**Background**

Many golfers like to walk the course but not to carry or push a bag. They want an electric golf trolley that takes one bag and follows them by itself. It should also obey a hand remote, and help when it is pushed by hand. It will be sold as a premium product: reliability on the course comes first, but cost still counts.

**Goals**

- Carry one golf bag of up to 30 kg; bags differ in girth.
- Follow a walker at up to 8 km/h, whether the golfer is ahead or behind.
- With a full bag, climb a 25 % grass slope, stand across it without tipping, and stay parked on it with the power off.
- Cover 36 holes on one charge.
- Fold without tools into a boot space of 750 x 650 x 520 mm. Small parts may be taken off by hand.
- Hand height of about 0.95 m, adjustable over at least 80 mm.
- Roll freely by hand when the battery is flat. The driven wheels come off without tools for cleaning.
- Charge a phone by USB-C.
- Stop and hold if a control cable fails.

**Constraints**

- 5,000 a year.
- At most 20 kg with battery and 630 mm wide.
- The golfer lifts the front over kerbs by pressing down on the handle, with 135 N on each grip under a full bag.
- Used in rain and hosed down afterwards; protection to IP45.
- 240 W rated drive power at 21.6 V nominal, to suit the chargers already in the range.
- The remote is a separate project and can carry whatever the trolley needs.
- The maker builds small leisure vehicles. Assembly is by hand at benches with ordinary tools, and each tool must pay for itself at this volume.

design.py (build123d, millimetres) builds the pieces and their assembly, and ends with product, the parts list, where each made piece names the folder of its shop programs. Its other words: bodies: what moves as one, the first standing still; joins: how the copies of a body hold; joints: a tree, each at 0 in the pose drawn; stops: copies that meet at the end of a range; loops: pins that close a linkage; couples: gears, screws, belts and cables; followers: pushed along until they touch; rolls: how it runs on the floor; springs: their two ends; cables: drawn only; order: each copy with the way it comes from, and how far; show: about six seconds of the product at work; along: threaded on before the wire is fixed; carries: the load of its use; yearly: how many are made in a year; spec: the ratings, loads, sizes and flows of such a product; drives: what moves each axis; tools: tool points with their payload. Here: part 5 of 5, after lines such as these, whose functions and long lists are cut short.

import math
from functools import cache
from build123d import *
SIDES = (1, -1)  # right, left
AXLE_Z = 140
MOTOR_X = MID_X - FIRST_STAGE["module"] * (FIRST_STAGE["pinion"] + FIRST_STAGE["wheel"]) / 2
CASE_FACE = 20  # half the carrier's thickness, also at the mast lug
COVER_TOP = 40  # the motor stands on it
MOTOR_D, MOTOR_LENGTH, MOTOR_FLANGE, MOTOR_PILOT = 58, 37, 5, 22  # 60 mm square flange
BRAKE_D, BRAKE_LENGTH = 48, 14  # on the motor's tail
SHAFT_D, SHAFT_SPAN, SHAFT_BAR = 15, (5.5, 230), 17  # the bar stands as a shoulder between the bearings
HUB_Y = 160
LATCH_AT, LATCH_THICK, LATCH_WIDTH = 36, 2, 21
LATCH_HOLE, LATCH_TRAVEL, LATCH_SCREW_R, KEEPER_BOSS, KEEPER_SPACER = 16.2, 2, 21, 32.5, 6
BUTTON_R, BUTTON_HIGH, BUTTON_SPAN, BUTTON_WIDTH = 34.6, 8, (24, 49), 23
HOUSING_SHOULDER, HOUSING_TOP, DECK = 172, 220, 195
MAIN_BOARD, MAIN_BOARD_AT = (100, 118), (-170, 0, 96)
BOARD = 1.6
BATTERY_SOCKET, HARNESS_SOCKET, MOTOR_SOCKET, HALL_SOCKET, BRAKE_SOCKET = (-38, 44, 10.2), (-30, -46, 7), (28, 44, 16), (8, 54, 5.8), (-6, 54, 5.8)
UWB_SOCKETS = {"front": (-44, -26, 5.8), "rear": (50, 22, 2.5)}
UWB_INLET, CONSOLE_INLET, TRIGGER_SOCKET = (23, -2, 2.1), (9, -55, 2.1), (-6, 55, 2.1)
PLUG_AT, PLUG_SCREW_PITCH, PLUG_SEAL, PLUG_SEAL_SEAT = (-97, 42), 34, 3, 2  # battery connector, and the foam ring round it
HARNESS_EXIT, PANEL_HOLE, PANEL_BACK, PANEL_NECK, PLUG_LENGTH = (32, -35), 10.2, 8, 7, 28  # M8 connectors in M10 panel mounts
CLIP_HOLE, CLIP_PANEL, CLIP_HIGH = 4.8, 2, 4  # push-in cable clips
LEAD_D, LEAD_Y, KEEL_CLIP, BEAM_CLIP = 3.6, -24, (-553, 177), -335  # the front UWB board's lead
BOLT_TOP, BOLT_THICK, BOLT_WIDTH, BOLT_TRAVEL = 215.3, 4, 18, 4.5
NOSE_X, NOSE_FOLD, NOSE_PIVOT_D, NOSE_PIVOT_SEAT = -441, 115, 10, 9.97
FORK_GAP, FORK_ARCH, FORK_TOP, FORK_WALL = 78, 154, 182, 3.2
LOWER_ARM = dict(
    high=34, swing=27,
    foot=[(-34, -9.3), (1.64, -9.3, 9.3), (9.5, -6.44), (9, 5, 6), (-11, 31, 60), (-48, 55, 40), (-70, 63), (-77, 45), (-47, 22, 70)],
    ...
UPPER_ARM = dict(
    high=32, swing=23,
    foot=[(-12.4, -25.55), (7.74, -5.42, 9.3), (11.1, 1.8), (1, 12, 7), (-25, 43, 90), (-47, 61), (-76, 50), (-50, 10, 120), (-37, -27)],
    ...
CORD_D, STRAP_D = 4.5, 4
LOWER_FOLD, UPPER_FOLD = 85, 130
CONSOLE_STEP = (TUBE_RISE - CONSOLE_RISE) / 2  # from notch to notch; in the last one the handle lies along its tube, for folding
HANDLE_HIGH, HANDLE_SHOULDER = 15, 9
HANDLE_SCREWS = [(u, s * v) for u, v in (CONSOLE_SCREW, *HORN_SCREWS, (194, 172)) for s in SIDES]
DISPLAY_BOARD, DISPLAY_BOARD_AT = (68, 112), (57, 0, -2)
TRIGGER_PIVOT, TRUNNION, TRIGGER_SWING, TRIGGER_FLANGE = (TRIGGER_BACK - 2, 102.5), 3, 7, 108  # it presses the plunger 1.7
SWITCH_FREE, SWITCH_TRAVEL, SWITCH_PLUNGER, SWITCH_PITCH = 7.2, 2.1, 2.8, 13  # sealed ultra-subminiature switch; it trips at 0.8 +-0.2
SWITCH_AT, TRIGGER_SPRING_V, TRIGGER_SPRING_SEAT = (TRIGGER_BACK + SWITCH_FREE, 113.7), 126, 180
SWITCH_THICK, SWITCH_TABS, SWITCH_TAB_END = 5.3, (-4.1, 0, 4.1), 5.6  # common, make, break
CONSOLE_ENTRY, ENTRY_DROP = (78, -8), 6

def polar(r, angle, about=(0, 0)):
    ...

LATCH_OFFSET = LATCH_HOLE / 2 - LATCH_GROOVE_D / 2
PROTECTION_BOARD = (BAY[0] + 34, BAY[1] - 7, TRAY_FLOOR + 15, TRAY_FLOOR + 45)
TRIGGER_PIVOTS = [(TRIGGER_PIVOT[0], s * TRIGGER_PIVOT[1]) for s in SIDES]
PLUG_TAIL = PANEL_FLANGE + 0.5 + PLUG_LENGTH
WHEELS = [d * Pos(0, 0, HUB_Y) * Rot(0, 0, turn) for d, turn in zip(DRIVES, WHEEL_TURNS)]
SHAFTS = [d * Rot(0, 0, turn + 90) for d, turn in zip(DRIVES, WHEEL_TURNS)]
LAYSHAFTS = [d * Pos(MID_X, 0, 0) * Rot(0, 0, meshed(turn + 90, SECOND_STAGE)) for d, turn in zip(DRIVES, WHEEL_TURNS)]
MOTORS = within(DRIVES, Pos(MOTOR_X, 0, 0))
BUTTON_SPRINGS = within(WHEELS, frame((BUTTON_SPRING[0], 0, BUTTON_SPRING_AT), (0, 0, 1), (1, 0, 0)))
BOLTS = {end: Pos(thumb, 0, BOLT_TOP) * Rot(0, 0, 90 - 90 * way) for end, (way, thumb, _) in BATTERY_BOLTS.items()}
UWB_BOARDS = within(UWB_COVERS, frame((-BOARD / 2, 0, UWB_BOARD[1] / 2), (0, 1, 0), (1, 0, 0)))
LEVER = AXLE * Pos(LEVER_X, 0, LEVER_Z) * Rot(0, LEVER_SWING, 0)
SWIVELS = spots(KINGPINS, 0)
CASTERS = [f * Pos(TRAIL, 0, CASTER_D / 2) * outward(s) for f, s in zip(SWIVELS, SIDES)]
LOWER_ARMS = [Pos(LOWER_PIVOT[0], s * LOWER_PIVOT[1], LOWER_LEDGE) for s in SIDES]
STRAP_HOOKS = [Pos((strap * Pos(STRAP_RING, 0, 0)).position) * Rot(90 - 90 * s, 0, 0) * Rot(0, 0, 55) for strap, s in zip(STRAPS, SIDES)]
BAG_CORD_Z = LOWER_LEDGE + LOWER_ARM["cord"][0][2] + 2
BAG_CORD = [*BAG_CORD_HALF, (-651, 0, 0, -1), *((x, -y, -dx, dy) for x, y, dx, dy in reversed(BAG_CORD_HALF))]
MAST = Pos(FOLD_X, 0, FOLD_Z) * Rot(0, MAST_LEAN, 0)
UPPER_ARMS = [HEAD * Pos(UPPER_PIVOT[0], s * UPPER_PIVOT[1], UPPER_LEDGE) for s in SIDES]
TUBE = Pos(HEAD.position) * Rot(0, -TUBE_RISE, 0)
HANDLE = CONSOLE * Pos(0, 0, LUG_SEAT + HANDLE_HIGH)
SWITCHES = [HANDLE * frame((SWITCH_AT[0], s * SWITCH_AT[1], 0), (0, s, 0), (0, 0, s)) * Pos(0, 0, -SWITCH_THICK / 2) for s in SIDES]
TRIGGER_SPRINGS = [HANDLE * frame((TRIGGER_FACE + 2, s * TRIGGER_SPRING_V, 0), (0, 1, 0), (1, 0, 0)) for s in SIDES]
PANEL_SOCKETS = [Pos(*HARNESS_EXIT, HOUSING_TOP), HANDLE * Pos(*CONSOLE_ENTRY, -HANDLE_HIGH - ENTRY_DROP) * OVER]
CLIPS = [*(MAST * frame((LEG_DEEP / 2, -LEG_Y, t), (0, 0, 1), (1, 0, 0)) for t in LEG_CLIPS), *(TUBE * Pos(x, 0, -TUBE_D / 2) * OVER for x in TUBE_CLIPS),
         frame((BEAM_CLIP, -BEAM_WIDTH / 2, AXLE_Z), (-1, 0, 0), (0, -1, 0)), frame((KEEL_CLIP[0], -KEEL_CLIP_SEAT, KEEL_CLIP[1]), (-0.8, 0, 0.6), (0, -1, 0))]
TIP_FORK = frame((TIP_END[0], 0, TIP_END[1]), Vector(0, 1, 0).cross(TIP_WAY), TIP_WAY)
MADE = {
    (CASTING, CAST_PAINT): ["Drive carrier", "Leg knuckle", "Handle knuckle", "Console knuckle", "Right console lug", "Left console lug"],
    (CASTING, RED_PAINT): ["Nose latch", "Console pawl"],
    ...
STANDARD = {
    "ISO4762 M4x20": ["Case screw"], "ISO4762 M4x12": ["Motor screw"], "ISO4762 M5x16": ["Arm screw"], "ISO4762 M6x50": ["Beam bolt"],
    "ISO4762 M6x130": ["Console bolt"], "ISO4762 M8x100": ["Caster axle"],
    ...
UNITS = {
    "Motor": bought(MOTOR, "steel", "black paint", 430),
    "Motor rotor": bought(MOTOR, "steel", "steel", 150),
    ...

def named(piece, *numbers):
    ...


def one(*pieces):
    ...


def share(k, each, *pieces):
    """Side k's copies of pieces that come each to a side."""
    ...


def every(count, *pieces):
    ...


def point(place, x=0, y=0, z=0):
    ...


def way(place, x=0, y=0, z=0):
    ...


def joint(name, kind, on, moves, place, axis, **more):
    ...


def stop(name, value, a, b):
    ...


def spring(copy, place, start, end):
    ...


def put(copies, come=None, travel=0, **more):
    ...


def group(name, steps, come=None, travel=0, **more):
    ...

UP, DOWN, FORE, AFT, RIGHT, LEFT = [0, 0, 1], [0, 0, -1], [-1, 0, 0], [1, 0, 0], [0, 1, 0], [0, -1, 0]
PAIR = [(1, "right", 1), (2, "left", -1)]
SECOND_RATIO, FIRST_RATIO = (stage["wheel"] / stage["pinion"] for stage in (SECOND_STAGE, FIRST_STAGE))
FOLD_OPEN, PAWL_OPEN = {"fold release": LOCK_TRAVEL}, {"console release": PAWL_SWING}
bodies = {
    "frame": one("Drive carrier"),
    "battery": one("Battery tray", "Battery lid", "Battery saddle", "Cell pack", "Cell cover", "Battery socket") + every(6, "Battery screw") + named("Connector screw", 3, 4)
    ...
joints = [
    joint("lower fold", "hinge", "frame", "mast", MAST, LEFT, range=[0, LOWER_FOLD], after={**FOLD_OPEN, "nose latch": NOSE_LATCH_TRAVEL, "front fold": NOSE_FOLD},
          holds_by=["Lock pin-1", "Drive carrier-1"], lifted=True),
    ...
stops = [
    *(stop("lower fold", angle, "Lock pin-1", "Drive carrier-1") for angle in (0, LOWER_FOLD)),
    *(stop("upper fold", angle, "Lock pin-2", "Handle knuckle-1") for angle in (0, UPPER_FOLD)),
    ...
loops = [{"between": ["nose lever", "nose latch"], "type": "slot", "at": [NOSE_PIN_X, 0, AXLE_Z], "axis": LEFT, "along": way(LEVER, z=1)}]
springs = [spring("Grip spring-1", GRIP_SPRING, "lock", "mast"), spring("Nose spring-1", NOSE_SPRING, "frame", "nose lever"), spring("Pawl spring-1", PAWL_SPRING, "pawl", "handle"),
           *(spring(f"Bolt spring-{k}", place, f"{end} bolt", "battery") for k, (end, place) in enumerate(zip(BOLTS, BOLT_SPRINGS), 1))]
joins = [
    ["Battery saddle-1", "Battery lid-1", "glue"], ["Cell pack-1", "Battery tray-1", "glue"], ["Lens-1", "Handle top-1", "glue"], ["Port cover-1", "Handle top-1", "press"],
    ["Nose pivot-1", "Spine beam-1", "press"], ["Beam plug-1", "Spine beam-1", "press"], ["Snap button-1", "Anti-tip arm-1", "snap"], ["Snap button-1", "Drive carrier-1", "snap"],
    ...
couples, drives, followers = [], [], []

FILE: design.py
for k, side, s in PAIR:
    Side, out, (near, far), wheel = side.title(), [0, s, 0], (2 * k - 1, 2 * k), WHEELS[k - 1]
    bodies |= {
        f"{side} axle": share(k, 1, "Drive shaft", "Output gear", "Output key", "Drive pin") + share(k, 2, "Circlip", "Axle bearing inner"),
        f"{side} wheel": share(k, 1, "Wheel", "Tyre", "Hub cap", "Keeper spacer", "Keeper screw", "Button spring"),
        f"{side} wheel latch": share(k, 1, "Latch plate", "Release button"),
        f"{side} layshaft": share(k, 1, "Pinion shaft", "Middle gear", "Middle key") + share(k, 2, "Layshaft bearing inner"),
        f"{side} rotor": share(k, 1, "Motor rotor"),
        f"{side} fork": share(k, 1, "Caster fork", "Caster axle", "Caster nut", "Hub spacer") + share(k, 2, "Swivel bearing outer", "Caster bearing inner", "Fork spacer"),
        f"{side} caster": share(k, 1, "Caster wheel", "Caster tyre") + share(k, 2, "Caster bearing outer"),
        f"{side} lower arm": one(f"{Side} lower arm", f"{Side} lower pad") + share(k, 1, "Strap", "Strap hook"),
        f"{side} upper arm": one(f"{Side} upper arm", f"{Side} upper pad", *(("Loop cord", "Cord barrel") if s > 0 else ("Hook cord", "Cord hook"))) + [f"Cord clip-{k}"],
        f"{side} trigger": share(k, 1, "Trigger"),
        f"{side} plunger": share(k, 1, "Switch plunger"),
    }
    joints += [
        joint(f"{side} drive", "hinge", "frame", f"{side} axle", wheel, LEFT),
        joint(f"{side} layshaft", "hinge", "frame", f"{side} layshaft", LAYSHAFTS[k - 1] * Pos(0, 0, CASE_FACE), LEFT),
        joint(f"{side} motor", "hinge", "frame", f"{side} rotor", MOTORS[k - 1] * Pos(0, 0, COVER_TOP), LEFT),
        joint(f"{side} wheel off", "slide", f"{side} axle", f"{side} wheel", wheel, out, range=[0, SHAFT_SPAN[1] - HUB_Y + 2], comes_out=True, after={f"{side} wheel release": LATCH_TRAVEL}),
        joint(f"{side} wheel release", "slide", f"{side} wheel", f"{side} wheel latch", wheel * Pos(BUTTON_R, 0, LATCH_AT), way(wheel, x=-1), range=[0, LATCH_TRAVEL]),
        joint(f"{side} swivel", "hinge", "nose", f"{side} fork", SWIVELS[k - 1] * Pos(0, 0, FORK_ARCH), UP),
        joint(f"{side} caster", "hinge", f"{side} fork", f"{side} caster", CASTERS[k - 1], LEFT),
        joint(f"{side} lower arm", "hinge", "nose", f"{side} lower arm", LOWER_ARMS[k - 1], [0, 0, -s], range=[0, LOWER_ARM["swing"]], holds_by=[f"{Side} lower arm-1", "Front carrier-1"]),
        joint(f"{side} upper arm", "hinge", "mast", f"{side} upper arm", UPPER_ARMS[k - 1], way(MAST, z=-s), range=[0, UPPER_ARM["swing"]], holds_by=[f"{Side} upper arm-1", "Upper cradle-1"]),
        joint(f"{side} trigger", "hinge", "handle", f"{side} trigger", HANDLE * Pos(*TRIGGER_PIVOTS[k - 1]), way(HANDLE, z=-s), range=[0, TRIGGER_SWING]),
        joint(f"{side} plunger", "slide", "handle", f"{side} plunger", SWITCHES[k - 1], way(HANDLE, x=1), range=[0, SWITCH_TRAVEL]),
    ]
    couples += [{"follows": f"{side} layshaft", "drive": f"{side} drive", "ratio": -SECOND_RATIO, "between": [f"Pinion shaft-{k}", f"Output gear-{k}"]},
                {"follows": f"{side} motor", "drive": f"{side} layshaft", "ratio": -FIRST_RATIO, "between": [f"Motor rotor-{k}", f"Middle gear-{k}"]}]
    followers.append({"joint": f"{side} plunger", "between": [f"Switch plunger-{k}", f"Trigger-{k}"], "toward": -1})
    drives.append({"joint": f"{side} drive", "by": [f"Motor-{k}", f"Motor rotor-{k}"], "rated": 6.4, "peak": 12.8, "speed": 1026, "brake": True})  # 20:1, less 5 % in the gears
    stops += [stop(f"{side} wheel off", 0, f"Wheel-{k}", f"Drive pin-{k}"),
              stop(f"{side} wheel release", 0, f"Latch plate-{k}", f"Drive shaft-{k}"), stop(f"{side} wheel release", LATCH_TRAVEL, f"Release button-{k}", f"Wheel-{k}"),
              *(stop(f"{side} trigger", angle, f"Trigger-{k}", "Handle bottom-1") for angle in (0, TRIGGER_SWING)),
              *(stop(f"{side} {level} arm", angle, f"{Side} {level} arm-1", base)
                for level, arm, base in (("lower", LOWER_ARM, "Front carrier-1"), ("upper", UPPER_ARM, "Upper cradle-1")) for angle in (0, arm["swing"]))]
    springs += [spring(f"Button spring-{k}", BUTTON_SPRINGS[k - 1], f"{side} wheel", f"{side} wheel latch"),
                spring(f"Trigger spring-{k}", TRIGGER_SPRINGS[k - 1], f"{side} trigger", "handle")]
    joins += [[a, b, "press"] for a, b in (
        (f"Layshaft bearing outer-{near}", "Drive carrier-1"), (f"Layshaft bearing outer-{far}", f"Gear cover-{k}"), (f"Shaft seal-{k}", f"Gear cover-{k}"),
        (f"Middle gear-{k}", f"Pinion shaft-{k}"), (f"Drive pin-{k}", f"Drive shaft-{k}"), (f"Hub cap-{k}", f"Wheel-{k}"),
        (f"Layshaft bearing inner-{far}", f"Pinion shaft-{k}"), (f"Kingpin socket-{k}", "Front carrier-1"), (f"Bolt cap-{k}", f"{Side} console lug-1"),
        *((f"{ring}-{n}", f"{seat}-{k}") for n in (near, far) for ring, seat in (
            ("Axle bearing outer", "Gear cover"), ("Axle bearing inner", "Drive shaft"), ("Swivel bearing outer", "Caster fork"), ("Caster bearing outer", "Caster wheel"))))]
    joins += [[f"Tyre-{k}", f"Wheel-{k}", "overmould"], [f"Caster tyre-{k}", f"Caster wheel-{k}", "overmould"], [f"Release button-{k}", f"Latch plate-{k}", "overmould"],
              *([f"Hand grip-{k}", f"Handle {half}-1", "snap"] for half in ("top", "bottom")),
              *([f"{Side} {level} pad-1", f"{Side} {level} arm-1", "overmould"] for level in ("lower", "upper")),
              [f"Strap-{k}", f"{Side} lower arm-1", "tie"], [f"Strap-{k}", f"Strap hook-{k}", "tie"]]


def bearing(name, n):
    return [f"{name} bearing inner-{n}", f"{name} bearing outer-{n}"]


def drive_steps(k, side, s):
    out, inward, (near, far), shaft = [0, s, 0], [0, -s, 0], (2 * k - 1, 2 * k), SHAFTS[k - 1]
    return [
        put(bearing("Layshaft", near), out, 25), put(share(k, 2, "Case dowel"), out, 15),
        *group(f"{side} drive unit", [
            put(f"Gear cover-{k}"),
            *group(f"{side} output", [put(f"Drive shaft-{k}"), put(bearing("Axle", near), inward, 40), put(f"Output key-{k}", way(shaft, x=1), 12)], inward, 230),
            *group(f"{side} layshaft", [put(f"Pinion shaft-{k}"), put(f"Middle key-{k}", way(LAYSHAFTS[k - 1], x=1), 12), put(f"Middle gear-{k}", out, 20),
                                        put(bearing("Layshaft", far), out, 15)], inward, 40),
            put(f"Output gear-{k}", inward, 35), put(f"Circlip-{near}", inward, 8),
            put(bearing("Axle", far), out, 100), put(f"Circlip-{far}", out, 95), put(f"Shaft seal-{k}", out, 95), put(f"Drive pin-{k}", way(shaft, x=1), 40),
            put(share(k, 1, "Motor", "Motor rotor", "Motor brake"), out, 140), put(share(k, 4, "Motor screw"), out, 60)], out, 40),
        put(share(k, 6, "Case screw"), out, 30)]


def wheel_steps(k, side, s):
    radial = way(WHEELS[k - 1], x=1)
    return group(f"{side} wheel", [
        put(f"Wheel-{k}"), put(f"Tyre-{k}", [0, s, 0], 90),
        *group(f"{side} wheel latch", [put(f"Latch plate-{k}"), put(f"Release button-{k}", radial, 12), put(f"Button spring-{k}", [-v for v in radial], 60)], radial, 55),
        put(f"Keeper spacer-{k}", [0, s, 0], 90), put(f"Keeper screw-{k}", [0, s, 0], 90), put(f"Hub cap-{k}", [0, s, 0], 50)],
        [0, s, 0], 80, aside={copy: way(WHEELS[k - 1], x=-LATCH_OFFSET) for copy in share(k, 1, "Latch plate", "Release button")})


def caster_steps(k, side, s):
    out, inward, (near, far) = [0, s, 0], [0, -s, 0], (2 * k - 1, 2 * k)
    return [
        put(f"Kingpin socket-{k}", DOWN, 35),
        *group(f"{side} fork", [put(f"Caster fork-{k}"), put(bearing("Swivel", near), DOWN, 110), put(f"Swivel spacer-{k}", UP, 25), put(bearing("Swivel", far), UP, 15)], DOWN, 40),
        put(f"Kingpin-{k}", DOWN, 110),
        *group(f"{side} caster", [put(f"Caster wheel-{k}"), put(f"Caster tyre-{k}", out, 70), put(bearing("Caster", near), out, 20), put(f"Hub spacer-{k}", inward, 55),
                                  put(bearing("Caster", far), inward, 20), put(f"Fork spacer-{near}", out, 10), put(f"Fork spacer-{far}", inward, 10)], DOWN, 110),
        put(f"Caster axle-{k}", out, 110), put(f"Caster nut-{k}", inward, 20)]


def leg_steps(k, side, s):
    along, back = way(MAST, z=1), way(MAST, x=1)
    screws = share(k, 6, "Leg screw")
    return group(f"{side} leg", [
        put(f"{side.title()} leg-1"), *([put(every(2, "Cable clip"), back, 15)] if s < 0 else []), put(f"Lock bar-{k}", along, 420),
        put(f"Leg knuckle-{k}", [-v for v in along], 60), put(f"Leg knuckle-{k + 2}", along, 60), put(screws[:4], back, 15), put(screws[4:], [-v for v in back], 15),
        put(named("Friction disc", k, k + 2), [0, -s, 0], 10)],
        *([RIGHT, 40] if s > 0 else []))


def arm_steps(level, n, k, side, up):
    Side = side.title()
    return [*group(f"{side} {level} arm", [put(f"{Side} {level} arm-1"), put(f"{Side} {level} pad-1", up, 40)], up, 50), put(f"Arm screw-{n}", up, 50), put(f"Arm nut-{n}", [-v for v in up], 30)]


def uwb_steps(k, end):
    return [*group(f"{end} antenna", [put(f"UWB cover-{k}"), put(f"UWB board-{k}", UP, 25)], DOWN, 80), put(share(k + 2, 2, "Board screw"), DOWN, 70)]


MAST_UP, HANDLE_UP, HANDLE_DOWN, TUBE_UP = way(MAST, z=1), way(HANDLE, z=1), way(HANDLE, z=-1), way(TUBE, x=1)
HINGE_STACK = ("Hinge spring washer", "Hinge washer", "Hinge screw")
order = [
    put("Drive carrier-1"), put("Hinge bush-1", RIGHT, 20), put("Hinge bush-2", LEFT, 20),
    *(step for pair in PAIR for step in drive_steps(*pair)),
    put("Spine beam-1", FORE, 70), put(every(2, "Beam bolt"), LEFT, 60), put(every(2, "Beam nut"), RIGHT, 20),
    *group("lower housing", [put("Lower housing-1"), put("Main board-1", UP, 90), put(every(4, "Board screw"), UP, 90)], DOWN, 110),
    *group("upper housing", [
        put("Upper housing-1"), put(one("Harness socket", "Lug seal", "Plug seal"), UP, 40), put("Socket nut-1", DOWN, 80), put("Battery plug-1", DOWN, 70), put(every(2, "Connector screw"), DOWN, 60),
        *uwb_steps(2, "rear")], UP, 160),
    put(every(10, "Housing screw"), DOWN, 110),
    put("Beam plug-1", FORE, 20), put("Nose pivot-1", LEFT, 70), put("Nose lock pin-1", LEFT, 70), put("Cable clip-5", LEFT, 15),
    put("Latch screw-3", DOWN, 15), put("Nose spring-1", UP, 45), put("Nose latch-1", way(LEVER, z=1), 35), put("Latch saddle-1", UP, 20), put(every(2, "Latch screw"), UP, 20),
    put("Nose cheek-1", RIGHT, 30), put("Stop spacer-1", LEFT, 60), put("Nose cheek-2", LEFT, 30),
    *(put(f"{piece}-{k}", [0, s, 0], 25) for piece in ("Nose washer", "Nose screw") for k, _, s in PAIR),
    put("Stop bolt-1", LEFT, 100), put("Stop nut-1", RIGHT, 20),
    *group("front carrier", [put("Front carrier-1"), put("Cable clip-6", LEFT, 15), *uwb_steps(1, "front")], UP, 80),
    put(named("Cheek washer", 1, 2), LEFT, 10), put(every(2, "Cheek bolt"), LEFT, 100), put(named("Cheek washer", 3, 4), RIGHT, 20), put(every(2, "Cheek nut"), RIGHT, 20),
    put("Spine cover-1", UP, 110), put(every(2, "Spine screw"), DOWN, 60),
    *(step for pair in PAIR for step in caster_steps(*pair)),
    *(step for k, side, _ in PAIR for step in arm_steps("lower", k, k, side, UP)),
    put(every(2, "Strap hook"), UP, 20), put(every(2, "Strap"), in_place="threaded"), put(every(2, "Cord sleeve"), UP, 20),
    *group("mast", [
        *leg_steps(*PAIR[1]),
        put(one("Release grip", "Mast brace"), RIGHT, 40), put("Grip spring-1", way(MAST, x=1), 30), put(every(2, "Lock pin"), RIGHT, 40),
        *group("handle tube", [
            put("Handle knuckle-1"), put("Hinge bush-3", RIGHT, 20), put("Hinge bush-4", LEFT, 20), put("Handle tube-1", TUBE_UP, 50), put("Console knuckle-1", TUBE_UP, 50),
            put(every(4, "Tube screw") + named("Cable clip", 3, 4), way(TUBE, z=-1), 20)], RIGHT, 80),
        *leg_steps(*PAIR[0]), put("Hinge pivot-2", RIGHT, 140),
        *(step for k, _, s in PAIR for step in (
            put(named("Hinge ring", k, k + 2), [0, s, 0], 40), put(f"Upper hinge cap-{k}", [0, s, 0], 20), *(put(f"{piece}-{k + 2}", [0, s, 0], 30) for piece in HINGE_STACK)))],
        MAST_UP, 80),
    put(every(2, "Lower hinge cap"), UP, 70), put("Hinge pivot-1", RIGHT, 170),
    *(put(f"{piece}-{k}", [0, s, 0], 45) for piece in HINGE_STACK for k, _, s in PAIR),
    put("Upper cradle-1", way(MAST, x=-1), 40), *(put(every(4, piece), way(MAST, x=-1), 70) for piece in ("Cradle washer", "Cradle screw")),
    *(step for k, side, _ in PAIR for step in arm_steps("upper", k + 2, k, side, MAST_UP)),
    put(one("Loop cord", "Hook cord"), in_place="threaded"), put(one("Cord clip", "Cord barrel"), along="Loop cord-1"), put(["Cord clip-2", "Cord hook-1"], along="Hook cord-1"),
    *(put(copy, RIGHT, 20) for copy in ("Friction washer-1", "Right console lug-1", "Console washer-1")), put("Pawl pin-1", LEFT, 70), put("Console pawl-1", LEFT, 70),
    *(put(copy, LEFT, 20) for copy in ("Friction washer-2", "Left console lug-1", "Console washer-2")),
    put("Console bolt-1", RIGHT, 140), put("Console nut-1", LEFT, 20), put("Bolt cap-1", RIGHT, 10), put("Bolt cap-2", LEFT, 10),
    put("Pawl spring-1", HANDLE_UP, 20), *group("handle bottom", [put("Handle bottom-1"), put("Harness socket-2", HANDLE_DOWN, 15), put("Socket nut-2", HANDLE_UP, 25)], HANDLE_UP, 50),
    put(every(4, "Lug screw"), HANDLE_UP, 30),
    *group("display", [put("Display board-1"), put("Reflector-1", HANDLE_UP, 10), put("Diffuser-1", HANDLE_UP, 10)], HANDLE_UP, 30), put(every(5, "Display screw"), HANDLE_UP, 30),
    *(put(share(k, 1, "Trigger switch", "Switch plunger", "Switch terminals"), HANDLE_UP, 30) for k in (1, 2)),
    *(step for k, side, _ in PAIR for step in group(f"{side} trigger", [put(f"Trigger-{k}"), put(f"Trigger spring-{k}", way(HANDLE, x=1), 30)], HANDLE_UP, 30)),
    *group("handle top", [put("Handle top-1"), put("Keypad-1", HANDLE_DOWN, 25)], HANDLE_UP, 30), put(every(len(HANDLE_SCREWS), "Handle screw"), HANDLE_DOWN, 30), put(one("Lens", "Port cover"), HANDLE_UP, 20),
    put("Hand grip-1", RIGHT, 110), put("Hand grip-2", LEFT, 110), put("Harness plug-1", UP, 15), put("Harness plug-2", HANDLE_DOWN, 15),
    *group("anti-tip", [
        put("Anti-tip arm-1"), put("Snap button-1", FORE, 50), put("Anti-tip fork-1", way(TIP_FORK, z=1), 35), put("Fork screw-1", LEFT, 20),
        put(one("Anti-tip wheel", "Anti-tip sleeve"), way(TIP_FORK, z=1), 60), put("Anti-tip axle-1", RIGHT, 60), put("Anti-tip nut-1", LEFT, 20)], AFT, 60),
    *(step for pair in PAIR for step in wheel_steps(*pair)),
    *group("battery", [
        put("Battery lid-1"), put("Battery saddle-1", UP, 30),
        *(step for k, (end, place) in enumerate(BOLTS.items(), 1) for step in group(f"{end} bolt", [put(f"{end.title()} battery bolt-1"), put(f"Bolt spring-{k}", way(place, x=-1), 10)], DOWN, 40)),
        *group("battery tray", [put("Battery tray-1"), put(one("Cell pack", "Battery socket"), UP, 50), put(named("Connector screw", 3, 4), UP, 20), put("Cell cover-1", UP, 25)], DOWN, 40),
        put(every(6, "Battery screw"), DOWN, 50)], UP, 80, aside={f"{end.title()} battery bolt-1": way(place, x=-BOLT_TRAVEL) for end, place in BOLTS.items()}),
]


def cable(d, finish, *stations):
    """A station is a body, a frame, a point in it and the cable's direction there."""
    return {"d": d, "finish": finish, "through": [[body, point(place, *p), way(place, *Vector(heading).normalized())] for body, place, p, heading in stations]}


def run(body, place, *stations):
    return [(body, place, p, heading) for p, heading in stations]


def mouth(board, socket, side=1, shift=0):
    return board[0] + socket[0] + shift, board[1] + side * socket[1], board[2] + BOARD + socket[2]


def through(body, clip):
    return body, clip, (0, 0, CLIP_HIGH), AFT


def inlet(socket):
    """The mouth of a socket at a side edge of the display board."""
    x, y, z = mouth(DISPLAY_BOARD_AT, socket)
    return x, y + math.copysign(2.5, y), z


WORLD, SHEATH, LIVE, SIGNAL = Location(), "black rubber", "#c0281e plastic", "grey plastic"
UWB_MOUTH = (UWB_INLET[0], UWB_INLET[1] - 2.5, BOARD + UWB_INLET[2])
# Rails: 21.6 V (18 to 25.2) from the cell pack, through its 40 A protection board, the blade connector, and the main board's 30 A fuse and soft-start switch; 28 A peak.
#   5 V 3 A from the main board's step-down converter: Hall sensors, and through a 1.1 A fuse up the harness to the display board and its USB-C outlet.
#   3.3 V 0.8 A from its linear regulator: controller, gyro with accelerometer, both UWB boards.
# Each motor: three BTN8982 half bridges on the main board (14 A peak) by its phase lead; its Hall sensors by their lead to the controller's timer inputs;
#   its brake (0.33 A to release) by its lead from a MOSFET. Without current the brakes hold 28 N m; the rated slope asks 16. A flat trolley runs on the wheels' second grooves.
# UWB boards: SPI, by a lead each. Each measures range and bearing by two antennas on one clock, one board ahead and one behind; the golfer's remote is left out.
# Display, keys and triggers: read on the display board, which talks to the main board over the harness.
# The power key closes the main switch; the controller holds it shut, and lets it go at a long press or when idle.
# The same key is the stop: it drops the harness's run line, as a broken or unplugged harness does, and that clears a latch which enables bridges and brakes.
#   Only a new start sets it. Over 27 V also clears it; on a full pack the controller brakes by shorting the phases, not by charging.
# The connector's middle pole carries the pack's thermistor, for the charger only.
# The harness plugs in at both ends and is clipped to the left leg and the tube; each of its three loops is longer than its hinge needs.
cables = [
    *(cable(d, colour, *run("battery", WORLD, ((PROTECTION_BOARD[1], -39, 204.4 - 2.3 * k), AFT), ((PLUG_AT[0] + 7 - 7 * k, -10, 202), RIGHT),
                            ((PLUG_AT[0] + 7 - 7 * k, PLUG_AT[1] - 5, 201), RIGHT))) for k, (d, colour) in enumerate(((3, LIVE), (1.4, "#e8c31c plastic"), (3, SHEATH)))),
    *(cable(3, colour, *run("frame", WORLD, ((PLUG_AT[0] + 7 * s, PLUG_AT[1], DECK - 13), DOWN), ((PLUG_AT[0] + 7 * s - 3, 53 + 2 * s, 171 + s), (-0.5, 1, 0)), ((-124, 60 + 2 * s, 173), FORE),
                            ((-180, 56 + 2 * s, 160), (-1, -0.1, -0.7)), (mouth(MAIN_BOARD_AT, BATTERY_SOCKET, shift=-3.6 * s), DOWN))) for s, colour in zip(SIDES, (LIVE, SHEATH))),
    *(lead for s in SIDES for lead in (
        cable(6, SHEATH, *run("frame", WORLD, ((MOTOR_X - MOTOR_D / 2, s * 54, AXLE_Z), FORE), (mouth(MAIN_BOARD_AT, MOTOR_SOCKET, s), DOWN))),
        cable(3.5, SHEATH, *run("frame", WORLD, ((MOTOR_X - MOTOR_D / 2, s * 62, AXLE_Z), FORE), ((-132, s * 60, AXLE_Z - 3), (-1, -s * 0.2, -0.3)), (mouth(MAIN_BOARD_AT, HALL_SOCKET, s), DOWN))),
        cable(2.4, SHEATH, *run("frame", WORLD, ((MOTOR_X - BRAKE_D / 2, s * 83, AXLE_Z), FORE), ((-113.5, s * 75, 136), (0, -s, -0.5)), ((-124, s * 63.5, 130), (-1, -s * 0.2, -0.2)),
                                ((-160, s * 61, 124), (-1, -s * 0.2, -0.3)), (mouth(MAIN_BOARD_AT, BRAKE_SOCKET, s), DOWN))))),
    cable(LEAD_D, SIGNAL, *run("frame", WORLD, (mouth(MAIN_BOARD_AT, UWB_SOCKETS["front"]), UP), ((-250, LEAD_Y, AXLE_Z), FORE), ((-290, LEAD_Y, AXLE_Z), FORE)), through("frame", CLIPS[4]),
          *run("frame", WORLD, ((-385, -25, 122), (-1, 0, -0.55)), ((NOSE_X, -26, 102), FORE)),
          *run("nose", WORLD, ((-492, -26, 106), (-1, 0, 0.5)), ((-531, -24, 152), (-0.6, 0, 0.8))), through("nose", CLIPS[5]),
          *run("nose", WORLD, ((-575, -23, 180), (-1, 0, -0.1)), ((-625, -UWB_INLET[0], 168), FORE)), *run("nose", UWB_BOARDS[0], ((UWB_MOUTH[0], -17, UWB_MOUTH[2]), RIGHT), (UWB_MOUTH, RIGHT))),
    cable(LEAD_D, SIGNAL, *run("frame", WORLD, (mouth(MAIN_BOARD_AT, UWB_SOCKETS["rear"]), AFT), ((-102, 38, 101), (0.6, 1, 0)), ((-66, 60, 99), AFT), ((20, 60, 99), AFT), ((58, 34, 140), (0.2, -0.4, 1))),
          *run("frame", UWB_BOARDS[1], ((UWB_MOUTH[0], -20, UWB_MOUTH[2]), RIGHT), (UWB_MOUTH, RIGHT))),
    cable(3, SIGNAL, *run("frame", WORLD, (mouth(MAIN_BOARD_AT, HARNESS_SOCKET), UP), ((-186, -56, 150), (0.7, -0.1, 0.7)), ((-120, -57, 178), AFT), ((-20, -50, 188), (1, 0.1, 0.1)),
                          ((10, -42, 193), (1, 0.4, 0.3)), ((*HARNESS_EXIT, HOUSING_TOP - PANEL_BACK), UP))),
    cable(4, SHEATH, *run("frame", WORLD, ((*HARNESS_EXIT, HOUSING_TOP + PLUG_TAIL), UP), ((54, -22, 282), (1, 0.5, 0.4)), ((98, -8, 318), (0.1, 0, 1))),
          *run("mast", MAST, ((62, -14, 104), (-1, -0.35, 0.1))), through("mast", CLIPS[0]), through("mast", CLIPS[1]),
          *run("tube", TUBE, ((10, -12, -62), (1, 0.15, 0.3))), through("tube", CLIPS[2]), through("tube", CLIPS[3]), *run("tube", TUBE, ((225, -4, -76), (1, -0.05, -0.9))),
          *run("handle", HANDLE, ((52, -8, -104), (1, 0, 0.2))), *run("handle", PANEL_SOCKETS[1], ((0, 0, PLUG_TAIL), DOWN))),
    cable(3, SIGNAL, *run("handle", HANDLE, ((*CONSOLE_ENTRY, PANEL_BACK - HANDLE_HIGH - ENTRY_DROP), UP), ((82, -18, -5.5), (0.4, -1, 0)), ((88, -50, -6), LEFT), ((78, -68, -2), FORE), (inlet(CONSOLE_INLET), RIGHT))),
    *(cable(1.1, colour, *run("handle", HANDLE, (inlet((TRIGGER_SOCKET[0] - k, s * TRIGGER_SOCKET[1], TRIGGER_SOCKET[2])), (0, s, 0)),
                              ((62, s * (69 + k), 0), AFT), ((100, s * (67 + k), 0), AFT), ((140, s * (67 + k), 0), AFT), ((172, s * (84 + k), 0), (0.8, s, 0)),
                              ((186, s * (97 + k), 0), (1, s * 0.7, 0)), ((194 - 3 * k, s * (SWITCH_AT[1] + tab - 5), 0), (0, s, 0)), ((SWITCH_AT[0] + SWITCH_TAB_END, s * (SWITCH_AT[1] + tab), 0), FORE)))
      for s in SIDES for k, colour, tab in zip((0.65, -0.65), (LIVE, SHEATH), SWITCH_TABS)),

    # the elastic cord round the foot of the bag; the sleeves are crimped on it
    cable(CORD_D, "#4a4b4d plastic", *run("right lower arm", STRAP_HOOKS[0], ((*polar(10, 110), 0), (*polar(1, 150), 0))),
          *run("nose", WORLD, *(((x, y, BAG_CORD_Z), (dx, dy, 0)) for x, y, dx, dy in BAG_CORD)), *run("left lower arm", STRAP_HOOKS[1], ((*polar(10, 110), 0), (*polar(1, -30), 0)))),
]

product = {
    "name": "Follow-me electric golf trolley",
    "yearly": 5000,
    "pieces": {
        **{name: {"folder": name.lower().replace(" ", "_").replace("-", "_"), "material": material, "finish": finish} for (material, finish), names in MADE.items() for name in names},
        **{name: {"bought": size} for size, names in STANDARD.items() for name in names},
        **UNITS,
    },
    "bodies": bodies, "joins": joins, "joints": joints, "stops": stops, "loops": loops, "couples": couples, "followers": followers, "springs": springs, "drives": drives, "cables": cables, "order": order,
    "rolls": {"along": FORE, "wheels": [[f"{side} {axle}", f"{tyre}-{k}"] for axle, tyre in (("drive", "Tyre"), ("caster", "Caster tyre")) for k, side, _ in PAIR]},
    "carries": [{"on": ["Front carrier-1"], "newtons": 230}, {"on": ["Upper cradle-1"], "newtons": 120, "way": [0.85, 0, -0.53]}],  # a 30 kg bag that leans on the mast
    "tools": [{"on": "Front carrier-1", "at": [-550, 0, 207], "payload_kg": 30}],
    "spec": {"size": [None, 565, 955], "grams": 17400, "volts": 21.6, "watts": 240, "ip": 45,
             "loads": [{"on": grip, "newtons": 135, "way": DOWN} for grip in every(2, "Hand grip")]},
    "show": [
        {"move": {f"{side} {what}": value for _, side, _ in PAIR for what, value in (("lower arm", 10), ("upper arm", 10), ("trigger", TRIGGER_SWING))}, "seconds": 0.5},
        {"move": {"roll": 900}, "seconds": 1.6},
        {"move": {"roll": 1200, "right swivel": 30, "left swivel": 30}, "seconds": 0.6},
        {"move": {"roll": 1500, "right swivel": 0, "left swivel": 0}, "seconds": 0.6},
        {"move": {**FOLD_OPEN, **PAWL_OPEN, **{f"{side} {what}": 0 for _, side, _ in PAIR for what in ("lower arm", "upper arm", "trigger")}}, "seconds": 0.4},
        {"move": {"console": 2 * CONSOLE_STEP}, "seconds": 0.5},
        {"move": {"upper fold": UPPER_FOLD, "console release": 0}, "seconds": 1},
        {"move": {"lower fold": 60}, "seconds": 1.2},
    ],
}
